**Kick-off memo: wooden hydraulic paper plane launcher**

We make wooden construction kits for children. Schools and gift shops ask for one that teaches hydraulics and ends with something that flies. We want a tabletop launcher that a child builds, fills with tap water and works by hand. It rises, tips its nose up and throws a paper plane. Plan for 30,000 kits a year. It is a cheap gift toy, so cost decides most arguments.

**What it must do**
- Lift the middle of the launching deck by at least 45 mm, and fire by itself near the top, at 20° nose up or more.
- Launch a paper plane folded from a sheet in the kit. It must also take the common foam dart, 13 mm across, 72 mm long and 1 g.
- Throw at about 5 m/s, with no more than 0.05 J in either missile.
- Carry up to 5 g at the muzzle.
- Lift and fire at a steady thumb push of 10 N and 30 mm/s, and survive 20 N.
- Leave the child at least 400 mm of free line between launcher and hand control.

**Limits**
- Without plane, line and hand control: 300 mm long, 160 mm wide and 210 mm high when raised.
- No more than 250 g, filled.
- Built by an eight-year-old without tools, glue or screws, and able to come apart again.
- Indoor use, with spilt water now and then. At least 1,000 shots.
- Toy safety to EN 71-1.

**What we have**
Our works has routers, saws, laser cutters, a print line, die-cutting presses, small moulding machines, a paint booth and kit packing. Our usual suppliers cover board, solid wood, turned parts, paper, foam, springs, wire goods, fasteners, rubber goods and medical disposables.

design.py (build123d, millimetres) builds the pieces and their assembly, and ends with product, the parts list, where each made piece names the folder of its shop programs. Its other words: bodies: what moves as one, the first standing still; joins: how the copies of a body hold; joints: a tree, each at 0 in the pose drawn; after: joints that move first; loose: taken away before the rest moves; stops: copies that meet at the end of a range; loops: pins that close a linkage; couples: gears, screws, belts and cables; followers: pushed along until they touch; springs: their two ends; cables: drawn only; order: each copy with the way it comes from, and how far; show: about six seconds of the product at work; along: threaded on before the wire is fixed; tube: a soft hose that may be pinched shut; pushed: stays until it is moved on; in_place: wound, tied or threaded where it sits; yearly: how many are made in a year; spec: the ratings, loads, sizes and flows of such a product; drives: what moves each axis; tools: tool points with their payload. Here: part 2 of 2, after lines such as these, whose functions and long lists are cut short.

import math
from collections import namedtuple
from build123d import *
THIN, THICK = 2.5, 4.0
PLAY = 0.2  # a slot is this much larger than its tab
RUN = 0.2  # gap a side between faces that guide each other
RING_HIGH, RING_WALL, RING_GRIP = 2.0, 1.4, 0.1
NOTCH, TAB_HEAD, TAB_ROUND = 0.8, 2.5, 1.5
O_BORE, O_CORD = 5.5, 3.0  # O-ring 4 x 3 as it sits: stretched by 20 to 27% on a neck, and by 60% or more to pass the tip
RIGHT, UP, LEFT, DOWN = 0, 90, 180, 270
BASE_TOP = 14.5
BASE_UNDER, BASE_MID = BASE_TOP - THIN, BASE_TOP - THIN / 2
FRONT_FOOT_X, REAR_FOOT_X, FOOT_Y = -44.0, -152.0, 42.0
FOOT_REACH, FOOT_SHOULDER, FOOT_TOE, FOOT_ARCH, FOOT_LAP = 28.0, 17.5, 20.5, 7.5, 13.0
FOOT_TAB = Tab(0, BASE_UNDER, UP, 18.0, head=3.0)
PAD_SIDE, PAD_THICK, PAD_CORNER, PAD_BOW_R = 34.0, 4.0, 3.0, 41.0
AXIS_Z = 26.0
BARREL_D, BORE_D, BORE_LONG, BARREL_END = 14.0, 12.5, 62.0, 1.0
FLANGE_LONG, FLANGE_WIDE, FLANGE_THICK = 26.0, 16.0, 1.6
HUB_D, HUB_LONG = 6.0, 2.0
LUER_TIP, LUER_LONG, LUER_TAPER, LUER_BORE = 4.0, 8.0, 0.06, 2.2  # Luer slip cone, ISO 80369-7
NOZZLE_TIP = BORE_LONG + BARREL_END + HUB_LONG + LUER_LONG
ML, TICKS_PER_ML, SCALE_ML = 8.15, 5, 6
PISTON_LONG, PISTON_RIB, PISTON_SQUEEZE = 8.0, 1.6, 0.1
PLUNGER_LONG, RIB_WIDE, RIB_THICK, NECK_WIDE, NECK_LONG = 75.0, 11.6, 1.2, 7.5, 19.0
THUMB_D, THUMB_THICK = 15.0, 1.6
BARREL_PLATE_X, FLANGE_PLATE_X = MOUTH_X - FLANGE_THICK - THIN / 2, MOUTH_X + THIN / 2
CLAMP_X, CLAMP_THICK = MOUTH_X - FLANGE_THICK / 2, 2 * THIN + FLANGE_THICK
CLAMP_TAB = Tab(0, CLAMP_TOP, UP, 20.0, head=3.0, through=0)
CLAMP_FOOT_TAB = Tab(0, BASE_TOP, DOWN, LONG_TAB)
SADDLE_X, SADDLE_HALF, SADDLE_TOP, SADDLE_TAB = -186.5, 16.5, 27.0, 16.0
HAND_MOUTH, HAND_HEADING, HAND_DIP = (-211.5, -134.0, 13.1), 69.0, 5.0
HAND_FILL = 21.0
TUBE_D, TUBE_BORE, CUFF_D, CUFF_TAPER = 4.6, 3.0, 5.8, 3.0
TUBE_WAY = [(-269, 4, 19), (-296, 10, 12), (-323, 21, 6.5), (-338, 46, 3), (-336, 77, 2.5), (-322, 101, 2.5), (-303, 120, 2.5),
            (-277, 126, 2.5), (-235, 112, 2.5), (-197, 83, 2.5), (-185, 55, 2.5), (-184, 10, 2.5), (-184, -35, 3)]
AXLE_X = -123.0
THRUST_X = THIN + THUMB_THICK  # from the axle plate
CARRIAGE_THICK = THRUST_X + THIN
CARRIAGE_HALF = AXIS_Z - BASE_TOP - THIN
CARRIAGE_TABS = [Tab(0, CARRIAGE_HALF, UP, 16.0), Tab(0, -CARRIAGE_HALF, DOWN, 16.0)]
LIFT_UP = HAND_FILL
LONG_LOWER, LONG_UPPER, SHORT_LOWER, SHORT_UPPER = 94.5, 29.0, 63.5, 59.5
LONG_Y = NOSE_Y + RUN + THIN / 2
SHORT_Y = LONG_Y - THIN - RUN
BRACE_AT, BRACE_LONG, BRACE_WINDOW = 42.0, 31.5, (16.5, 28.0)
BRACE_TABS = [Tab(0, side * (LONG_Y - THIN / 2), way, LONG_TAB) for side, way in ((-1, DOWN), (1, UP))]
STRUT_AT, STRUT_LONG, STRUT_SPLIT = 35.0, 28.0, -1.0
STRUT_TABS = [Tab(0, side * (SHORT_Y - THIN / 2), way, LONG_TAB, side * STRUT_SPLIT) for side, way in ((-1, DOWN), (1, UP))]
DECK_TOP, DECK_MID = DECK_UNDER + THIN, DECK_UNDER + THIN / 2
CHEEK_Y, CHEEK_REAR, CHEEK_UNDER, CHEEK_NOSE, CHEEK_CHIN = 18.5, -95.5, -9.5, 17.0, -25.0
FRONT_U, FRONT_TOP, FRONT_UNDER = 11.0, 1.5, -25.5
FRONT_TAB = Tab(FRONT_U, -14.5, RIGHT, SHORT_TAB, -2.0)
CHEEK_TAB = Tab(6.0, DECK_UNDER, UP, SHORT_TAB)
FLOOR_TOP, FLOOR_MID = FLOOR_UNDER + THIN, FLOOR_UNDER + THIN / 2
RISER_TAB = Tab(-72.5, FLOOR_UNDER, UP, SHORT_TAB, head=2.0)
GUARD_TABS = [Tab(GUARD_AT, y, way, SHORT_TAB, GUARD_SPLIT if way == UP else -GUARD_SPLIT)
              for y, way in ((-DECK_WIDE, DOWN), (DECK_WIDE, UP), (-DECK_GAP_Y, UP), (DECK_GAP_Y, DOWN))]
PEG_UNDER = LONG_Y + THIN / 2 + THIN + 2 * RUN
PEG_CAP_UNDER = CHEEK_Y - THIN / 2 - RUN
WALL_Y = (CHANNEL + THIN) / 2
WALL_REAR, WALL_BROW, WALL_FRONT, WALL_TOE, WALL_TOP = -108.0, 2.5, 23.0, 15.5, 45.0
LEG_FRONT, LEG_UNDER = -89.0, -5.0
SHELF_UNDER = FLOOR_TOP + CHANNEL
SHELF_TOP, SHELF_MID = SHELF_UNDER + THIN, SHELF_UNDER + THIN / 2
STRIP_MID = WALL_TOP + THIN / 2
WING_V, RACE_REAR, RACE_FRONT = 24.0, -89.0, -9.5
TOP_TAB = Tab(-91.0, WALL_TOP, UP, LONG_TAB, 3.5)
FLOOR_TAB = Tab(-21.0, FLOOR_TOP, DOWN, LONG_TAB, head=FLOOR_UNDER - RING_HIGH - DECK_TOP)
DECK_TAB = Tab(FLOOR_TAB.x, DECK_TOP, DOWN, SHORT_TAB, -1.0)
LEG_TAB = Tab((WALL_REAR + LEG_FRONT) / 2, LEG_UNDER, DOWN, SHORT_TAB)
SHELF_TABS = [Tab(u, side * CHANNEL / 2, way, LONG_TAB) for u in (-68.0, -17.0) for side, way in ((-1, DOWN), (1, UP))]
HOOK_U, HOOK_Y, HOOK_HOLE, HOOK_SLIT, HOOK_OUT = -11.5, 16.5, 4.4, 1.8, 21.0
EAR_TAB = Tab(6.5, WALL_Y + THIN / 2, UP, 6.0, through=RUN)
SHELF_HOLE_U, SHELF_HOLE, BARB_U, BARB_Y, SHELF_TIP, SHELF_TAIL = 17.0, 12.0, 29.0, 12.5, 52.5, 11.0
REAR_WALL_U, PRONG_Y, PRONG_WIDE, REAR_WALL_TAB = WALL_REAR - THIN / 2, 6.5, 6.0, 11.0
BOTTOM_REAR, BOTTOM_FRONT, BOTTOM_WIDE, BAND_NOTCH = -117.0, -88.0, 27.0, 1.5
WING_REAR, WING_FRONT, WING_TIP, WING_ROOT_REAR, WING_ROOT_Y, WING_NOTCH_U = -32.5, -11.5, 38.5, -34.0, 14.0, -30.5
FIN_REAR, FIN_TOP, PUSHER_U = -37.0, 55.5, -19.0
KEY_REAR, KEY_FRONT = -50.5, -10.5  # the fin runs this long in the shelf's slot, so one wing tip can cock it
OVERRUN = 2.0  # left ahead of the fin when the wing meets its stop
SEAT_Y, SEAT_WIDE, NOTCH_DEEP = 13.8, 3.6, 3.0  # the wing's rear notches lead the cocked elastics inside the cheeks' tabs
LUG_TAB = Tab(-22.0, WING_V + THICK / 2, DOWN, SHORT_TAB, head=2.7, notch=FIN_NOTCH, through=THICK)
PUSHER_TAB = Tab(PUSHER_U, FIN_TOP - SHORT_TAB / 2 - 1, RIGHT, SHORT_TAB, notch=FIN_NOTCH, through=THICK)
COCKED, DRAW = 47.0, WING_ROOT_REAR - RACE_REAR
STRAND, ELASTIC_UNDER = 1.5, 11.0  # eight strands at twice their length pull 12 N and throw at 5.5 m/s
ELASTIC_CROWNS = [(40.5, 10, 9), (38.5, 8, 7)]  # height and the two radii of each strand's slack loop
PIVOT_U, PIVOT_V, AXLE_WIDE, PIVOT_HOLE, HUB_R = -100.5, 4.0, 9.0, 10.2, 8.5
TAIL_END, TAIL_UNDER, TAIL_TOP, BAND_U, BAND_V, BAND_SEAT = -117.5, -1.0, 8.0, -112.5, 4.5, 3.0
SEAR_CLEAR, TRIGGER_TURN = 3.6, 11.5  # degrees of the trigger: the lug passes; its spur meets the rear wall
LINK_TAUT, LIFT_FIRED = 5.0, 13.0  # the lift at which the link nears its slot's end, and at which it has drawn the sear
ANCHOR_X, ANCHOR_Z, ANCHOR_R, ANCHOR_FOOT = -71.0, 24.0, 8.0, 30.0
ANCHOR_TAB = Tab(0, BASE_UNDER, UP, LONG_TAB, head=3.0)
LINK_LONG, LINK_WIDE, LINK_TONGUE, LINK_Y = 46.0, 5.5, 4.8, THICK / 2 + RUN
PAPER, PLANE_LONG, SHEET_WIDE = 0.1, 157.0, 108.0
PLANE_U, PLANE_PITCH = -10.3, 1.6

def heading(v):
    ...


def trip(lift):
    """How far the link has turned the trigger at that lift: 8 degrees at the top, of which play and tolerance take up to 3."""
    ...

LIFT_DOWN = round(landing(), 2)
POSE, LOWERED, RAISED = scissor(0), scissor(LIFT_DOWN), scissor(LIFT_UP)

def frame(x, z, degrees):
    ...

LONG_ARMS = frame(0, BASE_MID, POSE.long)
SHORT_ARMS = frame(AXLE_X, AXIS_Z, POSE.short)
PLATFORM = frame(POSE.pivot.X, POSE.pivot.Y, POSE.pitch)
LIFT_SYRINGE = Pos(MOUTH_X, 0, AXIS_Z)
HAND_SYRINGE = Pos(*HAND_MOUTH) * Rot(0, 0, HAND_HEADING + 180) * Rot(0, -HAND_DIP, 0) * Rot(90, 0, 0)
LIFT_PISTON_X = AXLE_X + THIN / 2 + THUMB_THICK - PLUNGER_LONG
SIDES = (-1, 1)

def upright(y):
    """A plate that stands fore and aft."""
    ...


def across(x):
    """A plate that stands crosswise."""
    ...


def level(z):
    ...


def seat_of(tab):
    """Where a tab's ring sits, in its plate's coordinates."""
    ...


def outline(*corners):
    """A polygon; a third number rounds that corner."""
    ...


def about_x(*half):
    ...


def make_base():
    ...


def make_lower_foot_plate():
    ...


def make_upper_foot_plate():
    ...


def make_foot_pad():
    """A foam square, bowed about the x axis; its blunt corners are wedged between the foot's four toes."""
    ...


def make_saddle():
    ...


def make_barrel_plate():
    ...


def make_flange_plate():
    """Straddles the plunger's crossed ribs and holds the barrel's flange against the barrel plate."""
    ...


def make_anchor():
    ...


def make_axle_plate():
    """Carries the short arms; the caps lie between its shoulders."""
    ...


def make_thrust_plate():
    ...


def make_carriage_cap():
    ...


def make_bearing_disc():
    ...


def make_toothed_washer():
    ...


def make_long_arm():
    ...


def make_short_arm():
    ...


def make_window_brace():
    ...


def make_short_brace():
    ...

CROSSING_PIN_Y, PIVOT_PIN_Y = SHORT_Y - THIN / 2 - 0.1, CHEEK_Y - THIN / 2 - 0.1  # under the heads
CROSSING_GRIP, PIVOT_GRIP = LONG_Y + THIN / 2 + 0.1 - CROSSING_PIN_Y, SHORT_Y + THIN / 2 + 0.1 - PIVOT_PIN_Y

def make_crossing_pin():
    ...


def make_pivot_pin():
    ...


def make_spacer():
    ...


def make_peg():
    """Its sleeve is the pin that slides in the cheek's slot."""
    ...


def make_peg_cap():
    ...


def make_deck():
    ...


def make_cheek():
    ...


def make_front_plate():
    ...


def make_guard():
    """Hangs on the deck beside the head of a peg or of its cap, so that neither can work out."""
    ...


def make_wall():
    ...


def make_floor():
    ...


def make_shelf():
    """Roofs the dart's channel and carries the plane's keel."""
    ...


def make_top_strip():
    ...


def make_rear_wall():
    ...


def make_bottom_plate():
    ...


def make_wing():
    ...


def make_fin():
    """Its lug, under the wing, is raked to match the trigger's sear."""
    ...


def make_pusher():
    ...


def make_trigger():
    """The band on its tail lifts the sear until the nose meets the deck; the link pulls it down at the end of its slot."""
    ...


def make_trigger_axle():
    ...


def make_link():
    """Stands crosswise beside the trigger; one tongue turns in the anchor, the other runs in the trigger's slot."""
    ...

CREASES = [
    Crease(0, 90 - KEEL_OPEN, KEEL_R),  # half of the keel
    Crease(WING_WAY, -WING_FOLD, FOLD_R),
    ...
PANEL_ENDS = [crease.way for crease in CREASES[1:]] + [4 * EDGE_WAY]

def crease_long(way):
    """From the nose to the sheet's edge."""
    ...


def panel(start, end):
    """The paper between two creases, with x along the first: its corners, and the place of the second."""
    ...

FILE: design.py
def make_paper_plane():
    """A V keel along x, with its tail at the origin; each half is folded crease by crease."""
    place = Pos(PLANE_LONG, 0) * Rot(0, 0, 180)
    with BuildPart() as plane:
        for crease, end in zip(CREASES, PANEL_ENDS):
            centre = Pos(0, 0, crease.radius + PAPER if crease.angle > 0 else -crease.radius)
            with BuildSketch(Plane(place * Rot(90, 0, 0))):
                Rectangle(crease_long(crease.way), PAPER, align=Align.MIN)
            revolve(axis=Axis((place * centre).position, Plane(place).x_dir * math.copysign(1, crease.angle)), revolution_arc=abs(crease.angle))
            place = place * centre * Rot(crease.angle, 0, 0) * centre.inverse()
            corners, onward = panel(crease.way, end)
            with BuildSketch(Plane(place)):
                Polygon(*corners, align=None)
            extrude(amount=PAPER)
            place = place * onward
        mirror(about=Plane.XZ)
    return plane.part


# ---------------------------------------------------------------- bought: syringes and tube
def make_barrel():
    """The mouth is at the origin and the nozzle points to -x."""
    r, bore, end, luer = BARREL_D / 2, BORE_D / 2, -BORE_LONG - BARREL_END, (LUER_TIP + LUER_TAPER * LUER_LONG) / 2
    with BuildPart() as barrel:
        with BuildSketch(Plane.YZ):
            RectangleRounded(FLANGE_LONG, FLANGE_WIDE, 4.5)
            Circle(bore, mode=Mode.SUBTRACT)
        extrude(amount=-FLANGE_THICK)
        with BuildSketch():
            add(outline((0, bore), (0, r), (end, r, 1.5), (end, HUB_D / 2), (end - HUB_LONG, HUB_D / 2), (end - HUB_LONG, luer), (-NOZZLE_TIP, LUER_TIP / 2),
                        (-NOZZLE_TIP, LUER_BORE / 2), (-BORE_LONG, LUER_BORE / 2), (-BORE_LONG, bore)))
        revolve(axis=Axis.X)
        for step, sweep_angle in ((1, 45), (TICKS_PER_ML, 80)):  # the scale
            with BuildSketch(Plane.XY.rotated((80, 0, 0))):
                with Locations(*[(k * ML / TICKS_PER_ML - BORE_LONG, r) for k in range(TICKS_PER_ML, SCALE_ML * TICKS_PER_ML + 1, step)]):
                    Rectangle(0.4, 0.3)
            revolve(axis=Axis.X, revolution_arc=sweep_angle, mode=Mode.SUBTRACT)
    return barrel.part


def make_piston():
    """The rubber seal; its face is at the origin."""
    lip, waist = BORE_D / 2 + PISTON_SQUEEZE, BORE_D / 2 - 0.5
    with BuildPart() as piston:
        with BuildSketch():
            add(outline((0, 0), (0, lip, 0.5), (PISTON_RIB, lip), (PISTON_RIB + 0.5, waist), (PISTON_LONG - PISTON_RIB - 0.5, waist), (PISTON_LONG - PISTON_RIB, lip),
                        (PISTON_LONG, lip, 0.5), (PISTON_LONG, 2.5), (5, 2.5), (5, 4), (3, 4), (3, 0)))
        revolve(axis=Axis.X)
    return piston.part


def make_plunger():
    pad, disc = PLUNGER_LONG - THUMB_THICK, PISTON_LONG + RIB_THICK
    with BuildPart() as plunger:
        with BuildSketch():
            add(outline((3, 0), (3, 4), (5, 4), (5, 2.5), (PISTON_LONG, 2.5), (PISTON_LONG, BORE_D / 2 - 0.15), (disc, BORE_D / 2 - 0.15), (disc, 0)))
            add(outline((pad, 0), (pad, THUMB_D / 2), (PLUNGER_LONG, THUMB_D / 2, 0.6), (PLUNGER_LONG, 0)))
        revolve(axis=Axis.X)
        with BuildSketch(Plane.XY, Plane.XZ):
            add(about_x((disc, RIB_WIDE / 2), (pad - NECK_LONG, RIB_WIDE / 2), (pad, NECK_WIDE / 2)))
        extrude(amount=RIB_THICK / 2, both=True)
        with BuildSketch(Plane.YZ.offset(PLUNGER_LONG)):
            with GridLocations(0, 2.4, 1, 5):
                Rectangle(THUMB_D, 0.8)
            Circle(THUMB_D / 2 - 1.2, mode=Mode.INTERSECT)
        extrude(amount=-0.3, mode=Mode.SUBTRACT)
    return plunger.part


def tube_path():
    """From the lift syringe's nozzle round behind the base to the hand syringe's."""
    ends = [(place * Pos(-NOZZLE_TIP - CUFF_TAPER, 0, 0)).position for place in (LIFT_SYRINGE, HAND_SYRINGE)]
    return Edge.make_spline([ends[0], *map(Vector, TUBE_WAY), ends[1]], [-Plane(LIFT_SYRINGE).x_dir, Plane(HAND_SYRINGE).x_dir])


def make_tube():
    path, root, tip = tube_path(), LUER_LONG - NOZZLE_TIP, -NOZZLE_TIP
    with BuildPart() as tube:
        with BuildSketch(Plane(path @ 0, z_dir=path % 0)):
            Circle(TUBE_D / 2)
            Circle(TUBE_BORE / 2, mode=Mode.SUBTRACT)
        sweep(path=path)
        for place in (LIFT_SYRINGE, HAND_SYRINGE):  # the ends, stretched over the Luer cones
            with BuildSketch(Plane(place)):
                add(outline((root, (LUER_TIP + LUER_TAPER * LUER_LONG) / 2 - 0.02), (root, CUFF_D / 2), (tip, CUFF_D / 2 - 0.2), (tip - CUFF_TAPER, TUBE_D / 2),
                            (tip - CUFF_TAPER, TUBE_BORE / 2), (tip - 0.5, LUER_TIP / 2 - 0.02), (tip, LUER_TIP / 2 - 0.02)))
            revolve(axis=Axis(place.position, Plane(place).x_dir))
    return tube.part


# ---------------------------------------------------------------- bought: rubber, drawn as it is stretched
def ring_round(corners):
    """A rubber ring drawn tight round these corners."""
    with BuildPart() as ring:
        with BuildSketch():
            hole = Polygon(*corners, align=None)
            offset(amount=RING_WALL)
            add(hole, mode=Mode.SUBTRACT)
        extrude(amount=RING_HIGH / 2, both=True)
        fillet([e for face in ring.faces().filter_by(Axis.Z) for e in face.outer_wire().edges()], 0.7)
    return ring.part


def ring_on(tab, thick):
    x, y = tab.wide / 2 - tab.notch - RING_GRIP, thick / 2
    return ring_round([(-x, -y), (x, -y), (x, y), (-x, y)])


def make_long_ring():
    return ring_on(TOP_TAB, THIN)


def make_short_ring():
    return ring_on(CHEEK_TAB, THIN)


def make_wide_ring():
    return ring_on(ANCHOR_TAB, THICK)


def make_clamp_ring():
    return ring_on(CLAMP_TAB, CLAMP_THICK)


def make_clamp_foot_ring():
    return ring_on(CLAMP_FOOT_TAB, CLAMP_THICK)


def make_carriage_ring():
    return ring_on(CARRIAGE_TABS[0], CARRIAGE_THICK)


def make_fin_ring():
    return ring_on(LUG_TAB, THICK)


def make_muzzle_ring():
    return ring_on(EAR_TAB, WALL_TOP + THIN - SHELF_UNDER)


def make_foot_ring():
    a, b = FOOT_TAB.wide / 2 - NOTCH - RING_GRIP, THIN / 2
    return ring_round([(a, -b), (a, b), (b, a), (-b, a), (-a, b), (-a, -b), (-b, -a), (b, -a)])


def make_trigger_band():
    """Lies in the notch of the trigger's tail and runs round the bottom plate."""
    side, tail = BOTTOM_WIDE / 2 - BAND_NOTCH, THICK / 2
    return ring_round([(-side, LEG_UNDER - THIN), (side, LEG_UNDER - THIN), (side, LEG_UNDER), (tail, BAND_V), (-tail, BAND_V), (-side, LEG_UNDER)])


def make_o_ring():
    with BuildPart() as ring:
        Torus((O_BORE + O_CORD) / 2, O_CORD / 2)
    return ring.part


def make_elastic():
    """One band, doubled. It hangs slack when the slider is forward."""
    front, rear = HOOK_U + STRAND / 2, WING_NOTCH_U - STRAND / 2
    with BuildPart() as elastic:
        for side, (crown, rear_r, front_r) in zip(SIDES, ELASTIC_CROWNS):
            with BuildPart():
                with BuildSketch(Plane.XZ):
                    add(outline((front, ELASTIC_UNDER, 4), (front, crown, front_r), (rear, crown, rear_r), (rear, ELASTIC_UNDER, 9)))
                    offset(amount=-STRAND, mode=Mode.SUBTRACT)
                strand = extrude(amount=side * STRAND)
                fillet(strand.faces().sort_by(Axis.Y)[0 if side > 0 else -1].edges(), 0.5)
    return elastic.part


if __name__ == "__main__":
    lower_foot, upper_foot, pad, foot_ring = make_lower_foot_plate(), make_upper_foot_plate(), make_foot_pad(), make_foot_ring()
    long_ring, short_ring, wide_ring, o_ring = make_long_ring(), make_short_ring(), make_wide_ring(), make_o_ring()
    carriage_ring, fin_ring, muzzle_ring, elastic = make_carriage_ring(), make_fin_ring(), make_muzzle_ring(), make_elastic()
    barrel, piston, plunger, cap = make_barrel(), make_piston(), make_plunger(), make_carriage_cap()
    disc, washer, long_arm, short_arm = make_bearing_disc(), make_toothed_washer(), make_long_arm(), make_short_arm()
    crossing_pin, pivot_pin, spacer, peg, peg_cap = make_crossing_pin(), make_pivot_pin(), make_spacer(), make_peg(), make_peg_cap()
    cheek, guard, wall, strip = make_cheek(), make_guard(), make_wall(), make_top_strip()

    feet = [Pos(x, side * FOOT_Y) * Rot(0, 0, turn) for x, turn in ((REAR_FOOT_X, 90), (FRONT_FOOT_X, 0)) for side in SIDES]
    carriage = Pos(AXLE_X, 0, AXIS_Z)
    axles = [(Pos(0, 0, BASE_MID), LONG_Y), (carriage * Rot(0, 90, 0), SHORT_Y)]
    brace, strut = LONG_ARMS * Pos(BRACE_AT, 0), SHORT_ARMS * Pos(STRUT_AT, 0)
    outward = {-1: Rot(0, 0, 180), 1: Rot(0, 0, 0)}
    crossing, peg_axis = SHORT_ARMS * Pos(SHORT_LOWER, 0), LONG_ARMS * Pos(LONG_LOWER + LONG_UPPER, 0)
    pivot = SHORT_ARMS * Pos(SHORT_LOWER + SHORT_UPPER, 0)
    link = frame(ANCHOR_X, ANCHOR_Z, POSE.link)
    splay = heading(Vector(HOOK_U - WING_NOTCH_U, HOOK_Y - SEAT_Y))
    cheeks = [PLATFORM * upright(side * CHEEK_Y) for side in SIDES]
    walls = [PLATFORM * upright(side * WALL_Y) for side in SIDES]
    deck, shelf, middle = PLATFORM * level(DECK_MID), PLATFORM * level(SHELF_MID), PLATFORM * upright(0)
    lift_piston, hand_piston = Pos(LIFT_PISTON_X, 0, AXIS_Z), HAND_SYRINGE * Pos(HAND_FILL - BORE_LONG, 0)

    assembly = Compound(children=[
        level(BASE_MID) * make_base(),  # Base-1
        *[foot * across(0) * lower_foot for foot in feet],  # Lower foot plate
        *[foot * upright(0) * upper_foot for foot in feet],  # Upper foot plate
        *[Pos(foot.position) * level(FOOT_ARCH - PAD_BOW_R) * Rot(0, 0, 45) * pad for foot in feet],  # Foot pad
        *[foot * level(BASE_TOP + RING_HIGH / 2) * foot_ring for foot in feet],  # Foot ring
        Pos(ANCHOR_X, 0) * upright(0) * make_anchor(),  # Anchor-1
        Pos(ANCHOR_X, 0) * upright(0) * seat_of(ANCHOR_TAB) * wide_ring,  # Wide ring-1
        across(SADDLE_X) * make_saddle(),  # Saddle-1
        across(BARREL_PLATE_X) * make_barrel_plate(),  # Barrel plate-1
        across(FLANGE_PLATE_X) * make_flange_plate(),  # Flange plate-1
        across(CLAMP_X) * seat_of(CLAMP_TAB) * make_clamp_ring(),  # Clamp ring-1
        across(CLAMP_X) * seat_of(CLAMP_FOOT_TAB) * make_clamp_foot_ring(),  # Clamp foot ring-1
        *[place * barrel for place in (LIFT_SYRINGE, HAND_SYRINGE)],  # Syringe barrel
        *[place * piston for place in (lift_piston, hand_piston)],  # Syringe piston
        *[place * plunger for place in (lift_piston, hand_piston)],  # Syringe plunger
        make_tube(),  # Tube-1
        carriage * across(0) * make_axle_plate(),  # Axle plate-1
        carriage * across(THRUST_X) * make_thrust_plate(),  # Thrust plate-1
        *[carriage * Pos(THRUST_X / 2, 0, way * (CARRIAGE_HALF + THIN / 2)) * cap for way in (1, -1)],  # Carriage cap
        *[carriage * across(THRUST_X / 2) * seat_of(tab) * carriage_ring for tab in CARRIAGE_TABS],  # Carriage ring
        *[axle * upright(side * y) * disc for axle, y in axles for side in SIDES],  # Bearing disc
        *[axle * upright(side * (y + THIN + RUN)) * washer for axle, y in axles for side in SIDES],  # Toothed washer
        *[axle * upright(side * (y + 1.5 * THIN + RUN + O_CORD / 2)) * o_ring for axle, y in axles for side in SIDES],  # O-ring
        *[LONG_ARMS * upright(side * LONG_Y) * long_arm for side in SIDES],  # Long arm
        brace * make_window_brace(),  # Window brace-1
        *[brace * seat_of(tab) * long_ring for tab in BRACE_TABS],  # Long ring
        *[SHORT_ARMS * upright(side * SHORT_Y) * short_arm for side in SIDES],  # Short arm
        strut * make_short_brace(),  # Short brace-1
        *[strut * seat_of(tab) * wide_ring for tab in STRUT_TABS],  # Wide ring
        *[crossing * outward[side] * Pos(0, CROSSING_PIN_Y) * crossing_pin for side in SIDES],  # Crossing pin
        *[crossing * upright(side * (CROSSING_PIN_Y + CROSSING_GRIP + O_CORD / 2)) * o_ring for side in SIDES],  # O-ring
        *[pivot * Rot(0, 60, 0) * outward[side] * Pos(0, PIVOT_PIN_Y) * pivot_pin for side in SIDES],  # Pivot pin
        *[pivot * upright(side * (PIVOT_PIN_Y + PIVOT_GRIP + O_CORD / 2)) * o_ring for side in SIDES],  # O-ring
        *[pivot * upright(side * (CHEEK_Y + SHORT_Y) / 2) * spacer for side in SIDES],  # Spacer
        *[peg_axis * upright(side * (LONG_Y + THIN + RUN)) * spacer for side in SIDES],  # Spacer
        *[peg_axis * outward[side] * Pos(0, PEG_UNDER) * Rot(-90, 0, 0) * peg for side in SIDES],  # Peg
        *[peg_axis * outward[side] * Pos(0, PEG_CAP_UNDER) * Rot(90, 0, 0) * peg_cap for side in SIDES],  # Peg cap
        deck * make_deck(),  # Deck-1
        *[place * cheek for place in cheeks],  # Cheek
        PLATFORM * across(FRONT_U + THIN / 2) * make_front_plate(),  # Front plate-1
        *[PLATFORM * upright(tab.y + (THIN if tab.way == UP else -THIN) / 2) * guard for tab in GUARD_TABS],  # Guard
        *[place * seat_of(tab) * short_ring for tab in (CHEEK_TAB, FRONT_TAB, RISER_TAB) for place in cheeks],  # Short ring
        *[deck * seat_of(tab) * short_ring for tab in GUARD_TABS],  # Short ring
        *[place * wall for place in walls],  # Wall
        PLATFORM * level(FLOOR_MID) * make_floor(),  # Floor-1
        shelf * make_shelf(),  # Shelf-1
        *[PLATFORM * level(STRIP_MID) * Rot(flip, 0, 0) * strip for flip in (180, 0)],  # Top strip
        PLATFORM * across(REAR_WALL_U) * make_rear_wall(),  # Rear wall-1
        PLATFORM * level(LEG_UNDER - THIN / 2) * make_bottom_plate(),  # Bottom plate-1
        *[shelf * seat_of(tab) * long_ring for tab in SHELF_TABS],  # Long ring
        *[place * seat_of(tab) * long_ring for tab in (FLOOR_TAB, TOP_TAB) for place in walls],  # Long ring
        *[place * seat_of(tab) * short_ring for tab in (DECK_TAB, LEG_TAB) for place in walls],  # Short ring
        *[PLATFORM * level((SHELF_MID + STRIP_MID) / 2) * Rot(flip, 0, 0) * seat_of(EAR_TAB) * muzzle_ring for flip in (180, 0)],  # Muzzle ring
        PLATFORM * level(WING_V) * make_wing(),  # Wing-1
        middle * make_fin(),  # Fin-1
        PLATFORM * across(PUSHER_U + THICK / 2) * make_pusher(),  # Pusher-1
        *[middle * seat_of(tab) * fin_ring for tab in (LUG_TAB, PUSHER_TAB)],  # Fin ring
        *[PLATFORM * Pos(HOOK_U, side * HOOK_Y) * Rot(0, 0, side * splay) * Pos(-HOOK_U, 0) * elastic for side in SIDES],  # Elastic
        middle * make_trigger(),  # Trigger-1
        PLATFORM * Pos(PIVOT_U, 0, PIVOT_V) * make_trigger_axle(),  # Trigger axle-1
        *[PLATFORM * Pos(PIVOT_U, 0, PIVOT_V) * upright(side * (WALL_Y + THIN / 2 + O_CORD / 2)) * o_ring for side in SIDES],  # O-ring
        PLATFORM * across(BAND_U) * make_trigger_band(),  # Trigger band-1
        link * make_link(),  # Link-1
        *[link * Pos(x, 0) * upright(-LINK_Y - O_CORD / 2) * o_ring for x in (0, LINK_LONG)],  # O-ring
        PLATFORM * frame(KEY_FRONT + OVERRUN, SHELF_TOP, PLANE_PITCH) * Pos(PLANE_U - KEY_FRONT - OVERRUN, 0) * make_paper_plane(),  # Paper plane-1
    ])


def copies(name, *numbers):
    return [f"{name}-{n}" for n in numbers]


def spot(u, y, v):
    """A point of the platform in the product's frame."""
    return list((PLATFORM * Pos(u, y, v)).position)


def way(u, y, v):
    """A direction or move of the platform in the product's frame."""
    return list((Rot(0, -POSE.pitch, 0) * Pos(u, y, v)).position)


def side_point(p):
    return [p.X, 0, p.Y]


def swing(angle):
    """A hinge's range over the whole lift."""
    return sorted(round(angle(pose) - angle(POSE), 2) for pose in (LOWERED, RAISED))


def water_ways():
    """The water as three columns: one in each barrel, and one from piston to piston through the tube."""
    path, lift, hand = tube_path(), list(-Plane(LIFT_SYRINGE).x_dir), list(Plane(HAND_SYRINGE).x_dir)
    lift_piston = ["carriage", [LIFT_PISTON_X, 0, AXIS_Z], lift]
    hand_piston = ["hand plunger", list((HAND_SYRINGE * Pos(HAND_FILL - BORE_LONG, 0)).position), hand]
    lift_end, hand_end = [list((place * Pos(-BORE_LONG, 0)).position) for place in (LIFT_SYRINGE, HAND_SYRINGE)]
    return [(LUER_BORE - PLAY, [lift_piston, *[["base", list(path @ (k / 24)), list(path % (k / 24))] for k in range(25)], hand_piston]),
            (BORE_D - PLAY, [lift_piston, ["base", lift_end, lift]]),
            (BORE_D - PLAY, [["base", hand_end, hand], hand_piston])]


def band(size, colour, grams):
    return {"bought": f"rubber ring {size}", "material": "rubber NR", "finish": f"{colour} rubber", "grams": grams}


PLATES = ["Base", "Lower foot plate", "Upper foot plate", "Anchor", "Saddle", "Barrel plate", "Flange plate", "Axle plate", "Thrust plate", "Carriage cap",
          "Bearing disc", "Toothed washer", "Long arm", "Window brace", "Short arm", "Short brace", "Crossing pin", "Pivot pin", "Spacer", "Deck", "Cheek",
          "Front plate", "Guard", "Wall", "Floor", "Shelf", "Top strip", "Rear wall", "Bottom plate", "Wing", "Fin", "Pusher", "Trigger", "Trigger axle", "Link"]
ORANGE, BLUE, GREEN, WATER = "#ee6f2d", "#5b93a0", "#9cc13c", "#7b3fc4 plastic"
SYRINGE = "disposable syringe 5 ml, Luer slip, as hydraulic cylinder of 12.5 mm bore"
THUMB_FORCE = 20.0
BAR = round(10 * THUMB_FORCE / (math.pi * BORE_D**2 / 4), 1)
NEAR, FAR, ABOVE, BELOW = [0, -1, 0], [0, 1, 0], [0, 0, 1], [0, 0, -1]
DECK_UP, DECK_DOWN, AHEAD, ASTERN = way(0, 0, 1), way(0, 0, -1), way(1, 0, 0), way(-1, 0, 0)


def put(what, origin, travel):
    return {"put": [what] if isinstance(what, str) else what, "from": origin, "travel": travel}


def both(name, near, far, travel):
    """The same step from each side."""
    return [put(f"{name}-{near}", NEAR, travel), put(f"{name}-{far}", FAR, travel)]


def stretch(name, *numbers):
    """Rings are stretched open and let go in their notches."""
    return {"put": copies(name, *numbers), "in_place": "opened"}


product = {
    "name": "Wooden hydraulic paper plane launcher, toy kit",
    "yearly": 30000,
    "pieces": {
        **{name: {"folder": name.lower().replace(" ", "_"), "material": "MDF", "finish": "#ecd3a6 MDF"} for name in PLATES},
        "Foot pad": {"folder": "foot_pad", "material": "foam", "finish": "black foam"},
        "Peg": {"folder": "peg", "material": "PP", "finish": "#9db7e8 plastic"},
        "Peg cap": {"folder": "peg_cap", "material": "PP", "finish": "#9db7e8 plastic"},
        "Paper plane": {"folder": "paper_plane", "material": "card", "finish": "#cc1f2a card"},
        "Syringe barrel": {"bought": SYRINGE, "material": "PP", "finish": "clear", "grams": 2.4},
        "Syringe piston": {"bought": SYRINGE, "material": "rubber", "finish": "black rubber", "grams": 0.8},
        "Syringe plunger": {"bought": SYRINGE, "material": "PP", "finish": "#7f9cab plastic", "grams": 2.0},
        "Tube": {"bought": "soft PVC tube 3 x 4.6 x 500", "material": "PVC", "finish": "#b08ad8 plastic", "tube": TUBE_D, "grams": 5.8},
        "O-ring": {"bought": "O-ring 4 x 3, stretched on the neck of a pin", "material": "rubber NBR", "finish": "black rubber", "grams": 0.19},  # retainers on pins and tongues; they seal nothing
        "Long ring": band("12 x 2, stretched on a 24 x 2.5 tab", ORANGE, 0.13),
        "Wide ring": band("12 x 2, stretched on a 24 x 4 tab", ORANGE, 0.13),
        "Foot ring": band("12 x 2, stretched on a cross of tabs", ORANGE, 0.13),
        "Clamp ring": band("12 x 2, stretched on two 20 mm tabs", ORANGE, 0.13),
        "Clamp foot ring": band("12 x 2, stretched on two 24 mm tabs", ORANGE, 0.13),
        "Carriage ring": band("12 x 2, stretched on two 16 mm tabs", ORANGE, 0.13),
        "Muzzle ring": band("12 x 2, stretched over two ears", ORANGE, 0.13),
        "Trigger band": band("12 x 2, stretched as the trigger's return spring", ORANGE, 0.13),
        "Fin ring": band("8 x 2, stretched on a 15 x 4 tab", ORANGE, 0.09),
        "Short ring": band("8 x 2, stretched on a 15 x 2.5 tab", BLUE, 0.09),
        "Elastic": {"bought": "rubber band 80 x 1.5, doubled", "material": "rubber NR", "finish": f"{GREEN} rubber", "grams": 0.35},
    },

    # Pins, pegs and spacers float in their holes; each is listed with one of its neighbours
    "bodies": {
        "base": ["Base-1"],
        "hand plunger": ["Syringe piston-2", "Syringe plunger-2"],
        "carriage": ["Axle plate-1", "Thrust plate-1", "Syringe piston-1", "Syringe plunger-1", *copies("Carriage cap", 1, 2), *copies("Carriage ring", 1, 2),
                     *copies("Bearing disc", 3, 4), *copies("Toothed washer", 3, 4), *copies("O-ring", 3, 4)],
        "short arms": [*copies("Short arm", 1, 2), "Short brace-1", *copies("Wide ring", 2, 3), *copies("Crossing pin", 1, 2), *copies("Pivot pin", 1, 2),
                       *copies("O-ring", 5, 6, 7, 8), *copies("Spacer", 1, 2)],
        "long arms": [*copies("Long arm", 1, 2), "Window brace-1", *copies("Long ring", 1, 2), *copies("Spacer", 3, 4), *copies("Peg", 1, 2), *copies("Peg cap", 1, 2)],
        "platform": ["Deck-1", *copies("Cheek", 1, 2), "Front plate-1", *copies("Guard", 1, 2, 3, 4), *copies("Short ring", *range(1, 15)), *copies("Wall", 1, 2),
                     "Floor-1", "Shelf-1", *copies("Top strip", 1, 2), "Rear wall-1", "Bottom plate-1", *copies("Long ring", *range(3, 11)),
                     *copies("Muzzle ring", 1, 2), "Trigger axle-1", *copies("O-ring", 9, 10), "Trigger band-1", *copies("Elastic", 1, 2)],
        "slider": ["Wing-1", "Fin-1", "Pusher-1", *copies("Fin ring", 1, 2)],
        "trigger": ["Trigger-1"],
        "link": ["Link-1", *copies("O-ring", 11, 12)],
        "plane": ["Paper plane-1"],
    },
    "joins": [
        *[[f"Peg cap-{n}", f"Peg-{n}", "press"] for n in (1, 2)],  # the guards trap both heads, so a slack one can't part
        *[["Tube-1", f"Syringe barrel-{n}", "press"] for n in (1, 2)],  # its 3 mm bore is stretched over the 4 mm cone
    ],
    "joints": [
        {"name": "lift", "type": "slide", "on": "base", "moves": "carriage", "at": [AXLE_X, 0, AXIS_Z], "axis": [1, 0, 0], "range": [LIFT_DOWN, LIFT_UP]},
        {"name": "hand plunger", "type": "slide", "on": "base", "moves": "hand plunger", "at": list(HAND_MOUTH), "axis": list(-Plane(HAND_SYRINGE).x_dir), "range": [LIFT_DOWN, LIFT_UP]},
        {"name": "short arms", "type": "hinge", "on": "carriage", "moves": "short arms", "at": [AXLE_X, 0, AXIS_Z], "axis": NEAR, "range": swing(lambda p: p.short)},
        {"name": "long arms", "type": "hinge", "on": "base", "moves": "long arms", "at": [0, 0, BASE_MID], "axis": NEAR, "range": swing(lambda p: p.long)},
        {"name": "platform", "type": "hinge", "on": "short arms", "moves": "platform", "at": side_point(POSE.pivot), "axis": NEAR, "range": swing(lambda p: p.pitch - p.short)},
        {"name": "link", "type": "hinge", "on": "base", "moves": "link", "at": [ANCHOR_X, 0, ANCHOR_Z], "axis": NEAR, "range": [-15, 35]},
        {"name": "trigger", "type": "hinge", "on": "platform", "moves": "trigger", "at": spot(PIVOT_U, 0, PIVOT_V), "axis": FAR, "range": [0, TRIGGER_TURN]},
        # The lug passes only while the sear is down: it rides over the sear's ramp on the way back.
        {"name": "slider", "type": "slide", "on": "platform", "moves": "slider", "at": spot(LUG_TAB.x, 0, WING_V), "axis": AHEAD, "range": [-DRAW, 0], "after": {"trigger": SEAR_CLEAR}},
        # The plane lies on the shelf, is shoved by the pusher and flies free
        {"name": "plane", "type": "slide", "on": "slider", "moves": "plane", "at": spot(PLANE_U, 0, SHELF_TOP), "axis": AHEAD, "range": [0, 120], "loose": True},
    ],
    "loops": [
        {"between": ["long arms", "short arms"], "at": side_point(POSE.crossing), "axis": NEAR},
        {"between": ["platform", "long arms"], "type": "slot", "at": side_point(POSE.peg), "axis": NEAR, "along": AHEAD},
    ],
    "followers": [{"joint": "link", "between": ["Link-1", "Trigger-1"], "pushed": True}],
    "couples": [{"follows": "lift", "drive": "hand plunger", "ratio": 1, "cable": True}],
    "cables": [{"d": d, "finish": WATER, "through": through} for d, through in water_ways()],
    "stops": [
        {"joint": "lift", "at": LIFT_DOWN, "between": ["Long arm-1", "Base-1"]},
        {"joint": "lift", "at": LIFT_UP, "between": ["Peg-1", "Cheek-1"]},
        {"joint": "slider", "at": 0, "between": ["Wing-1", "Wall-1"]},
        {"joint": "slider", "at": -DRAW, "between": ["Wing-1", "Wall-1"]},
        {"joint": "trigger", "at": 0, "between": ["Trigger-1", "Deck-1"]},
        {"joint": "trigger", "at": TRIGGER_TURN, "between": ["Trigger-1", "Rear wall-1"]},
    ],
    # The elastics hang slack over the slider's last 8 mm; they pull from there to the sear.
    "springs": [
        *[{"copy": f"Elastic-{n}", "from": ["platform", spot(HOOK_U, side * HOOK_Y, WING_V)], "to": ["slider", spot(WING_NOTCH_U, side * SEAT_Y, WING_V)]} for n, side in zip((1, 2), SIDES)],
        {"copy": "Trigger band-1", "from": ["platform", spot(BAND_U, 0, LEG_UNDER - THIN)], "to": ["trigger", spot(BAND_U, 0, BAND_V)]},
    ],
    # The drive is a thumb on the hand plunger, one to one; the lift takes about 6 N with the seals' drag, and 9 to 12 N as it fires.
    "drives": [{"joint": "lift", "by": ["Syringe barrel-1", "Syringe plunger-1"], "rated": THUMB_FORCE / 2, "peak": THUMB_FORCE, "speed": 30}],
    "tools": [{"on": "Shelf-1", "at": spot(SHELF_TIP - 10, 0, SHELF_TOP), "payload_kg": 0.005}],
    "order": [
        {"put": ["Base-1"]},
        *[step for n in (1, 2, 3, 4) for step in (
            {"group": f"foot {n}", "steps": [{"put": [f"Lower foot plate-{n}"]}, put(f"Upper foot plate-{n}", ABOVE, 20), put(f"Foot pad-{n}", BELOW, 10)]},
            put(f"@foot {n}", BELOW, 12))],
        stretch("Foot ring", 1, 2, 3, 4),
        put("Anchor-1", BELOW, 25), stretch("Wide ring", 1), put("Saddle-1", ABOVE, 10),
        {"group": "cylinder", "steps": [
            {"put": ["Axle plate-1"]}, put(["Syringe piston-1", "Syringe plunger-1"], [1, 0, 0], 80), put("Syringe barrel-1", [-1, 0, 0], 45),
            put("Barrel plate-1", [-1, 0, 0], 80), put("Flange plate-1", ABOVE, 30), stretch("Clamp ring", 1),
            put("Thrust plate-1", [1, 0, 0], 10), put("Carriage cap-1", ABOVE, 10), put("Carriage cap-2", BELOW, 10),
            stretch("Carriage ring", 1, 2)]},
        put("@cylinder", ABOVE, 30), stretch("Clamp foot ring", 1),
        {"group": "release", "steps": [{"put": ["Link-1"]}, put("Trigger-1", NEAR, 12), stretch("O-ring", 12)]},
        put("@release", FAR, 70), stretch("O-ring", 11),
        *both("Bearing disc", 1, 2, 12), *both("Bearing disc", 3, 4, 12),
        {"group": "far arms", "steps": [
            {"put": ["Short arm-2"]}, put("Short brace-1", NEAR, 10), stretch("Wide ring", 3), put("Crossing pin-2", NEAR, 12), put("Long arm-2", FAR, 10),
            stretch("O-ring", 6), put("Window brace-1", NEAR, 10), stretch("Long ring", 2)]},
        put("@far arms", FAR, 100),
        {"group": "near arms", "steps": [{"put": ["Short arm-1"]}, put("Crossing pin-1", FAR, 12), put("Long arm-1", NEAR, 10), stretch("O-ring", 5)]},
        put("@near arms", NEAR, 40), stretch("Wide ring", 2), stretch("Long ring", 1),
        *both("Toothed washer", 1, 2, 10), *both("Toothed washer", 3, 4, 10), stretch("O-ring", 1, 2, 3, 4),
        {"group": "platform", "steps": [
            {"put": ["Deck-1"]}, put(copies("Cheek", 1, 2), DECK_DOWN, 15), put("Front plate-1", AHEAD, 10), stretch("Short ring", 1, 2, 3, 4)]},
        put("@platform", DECK_UP, 60),
        {"put": copies("Spacer", 1, 2), "path": [way(0, 0, -35), way(50, 0, 0)]},
        {"put": ["Pivot pin-1"], "path": [[0, 14, 0], way(0, 0, -32), way(40, 0, 0)]},
        {"put": ["Pivot pin-2"], "path": [[0, -14, 0], way(0, 0, -32), way(40, 0, 0)]},
        stretch("O-ring", 7, 8), *both("Spacer", 3, 4, 15), *both("Peg", 1, 2, 20),
        {"put": ["Peg cap-1"], "path": [[0, 7, 0], way(-60, 0, 0)]},
        {"put": ["Peg cap-2"], "path": [[0, -7, 0], way(-60, 0, 0)]},
        *both("Guard", 1, 2, 10),
        {"put": ["Guard-3"], "path": [[0, 7.5, 0], way(0, 0, 40)]},
        {"put": ["Guard-4"], "path": [[0, -7.5, 0], way(0, 0, 40)]},
        stretch("Short ring", 7, 8, 9, 10),
        {"group": "catapult", "steps": [
            {"put": ["Shelf-1"]}, put("Fin-1", DECK_UP, 20), put("Wing-1", DECK_DOWN, 12), put("Pusher-1", AHEAD, 12), stretch("Fin ring", 1, 2),
            *both("Wall", 1, 2, 35), stretch("Long ring", 3, 4, 5, 6), put("Floor-1", DECK_DOWN, 30), stretch("Long ring", 7, 8)]},
        put("@catapult", DECK_UP, 40), stretch("Short ring", 5, 6, 11, 12),
        put("Trigger axle-1", NEAR, 55), stretch("O-ring", 9, 10),
        put("Rear wall-1", ASTERN, 15),
        {"put": ["Bottom plate-1"], "path": [way(0, 0, -8), way(-50, 0, 0)]}, stretch("Short ring", 13, 14),
        {"put": ["Top strip-1"], "path": [way(0, 0, 7.2), [0, -25, 0]]}, {"put": ["Top strip-2"], "path": [way(0, 0, 7.2), [0, 25, 0]]},
        stretch("Long ring", 9, 10), stretch("Muzzle ring", 1, 2),
        stretch("Trigger band", 1), {"put": copies("Elastic", 1, 2), "in_place": "threaded"},
        # Hand syringe and tube are filled and bled first, and go onto the lift syringe with the lift down
        put("Tube-1", [-1, 0, 0], 12),
        put(["Syringe barrel-2", "Syringe piston-2", "Syringe plunger-2"], list(Plane(HAND_SYRINGE).x_dir), 15),
        put("Paper plane-1", AHEAD, 80),
    ],
    "show": [
        {"move": {"hand plunger": LIFT_DOWN}, "seconds": 1.3},
        {"move": {"slider": -25}, "seconds": 0.5},
        {"move": {"slider": -31, "trigger": SEAR_CLEAR}, "seconds": 0.15},
        {"move": {"slider": -COCKED - 3}, "seconds": 0.4},
        {"move": {"trigger": 0}, "seconds": 0.1},
        {"move": {"slider": -COCKED}, "seconds": 0.2},
        {"move": {"hand plunger": LINK_TAUT}, "seconds": 1.5},
        {"move": {"hand plunger": LIFT_FIRED, "trigger": trip(LIFT_FIRED), "slider": -COCKED - 0.3}, "seconds": 0.4},  # the raked sear draws the slider back a little
        {"move": {"slider": 0}, "seconds": 0.2},
        {"move": {"plane": 120, "hand plunger": LIFT_UP, "trigger": trip(LIFT_UP)}, "seconds": 0.6},
    ],
    "spec": {
        "grams": 190,
        "use": "toy",
        "work": [{"drive": "hand plunger", "by": "finger", "out": "lift", "travel": LIFT_UP - LIFT_DOWN, "newtons": 10}],
        "flows": [{"of": "water", "bar": BAR, "bore": 2, "in": list((HAND_SYRINGE * Pos(ML - BORE_LONG, 0)).position),
                   "out": list((LIFT_SYRINGE * Pos(ML - BORE_LONG, 0)).position)}],
        "loads": [{"in": "Syringe barrel-1", "bar": BAR}, {"joint": "slider", "newtons": 12}],
    },
}
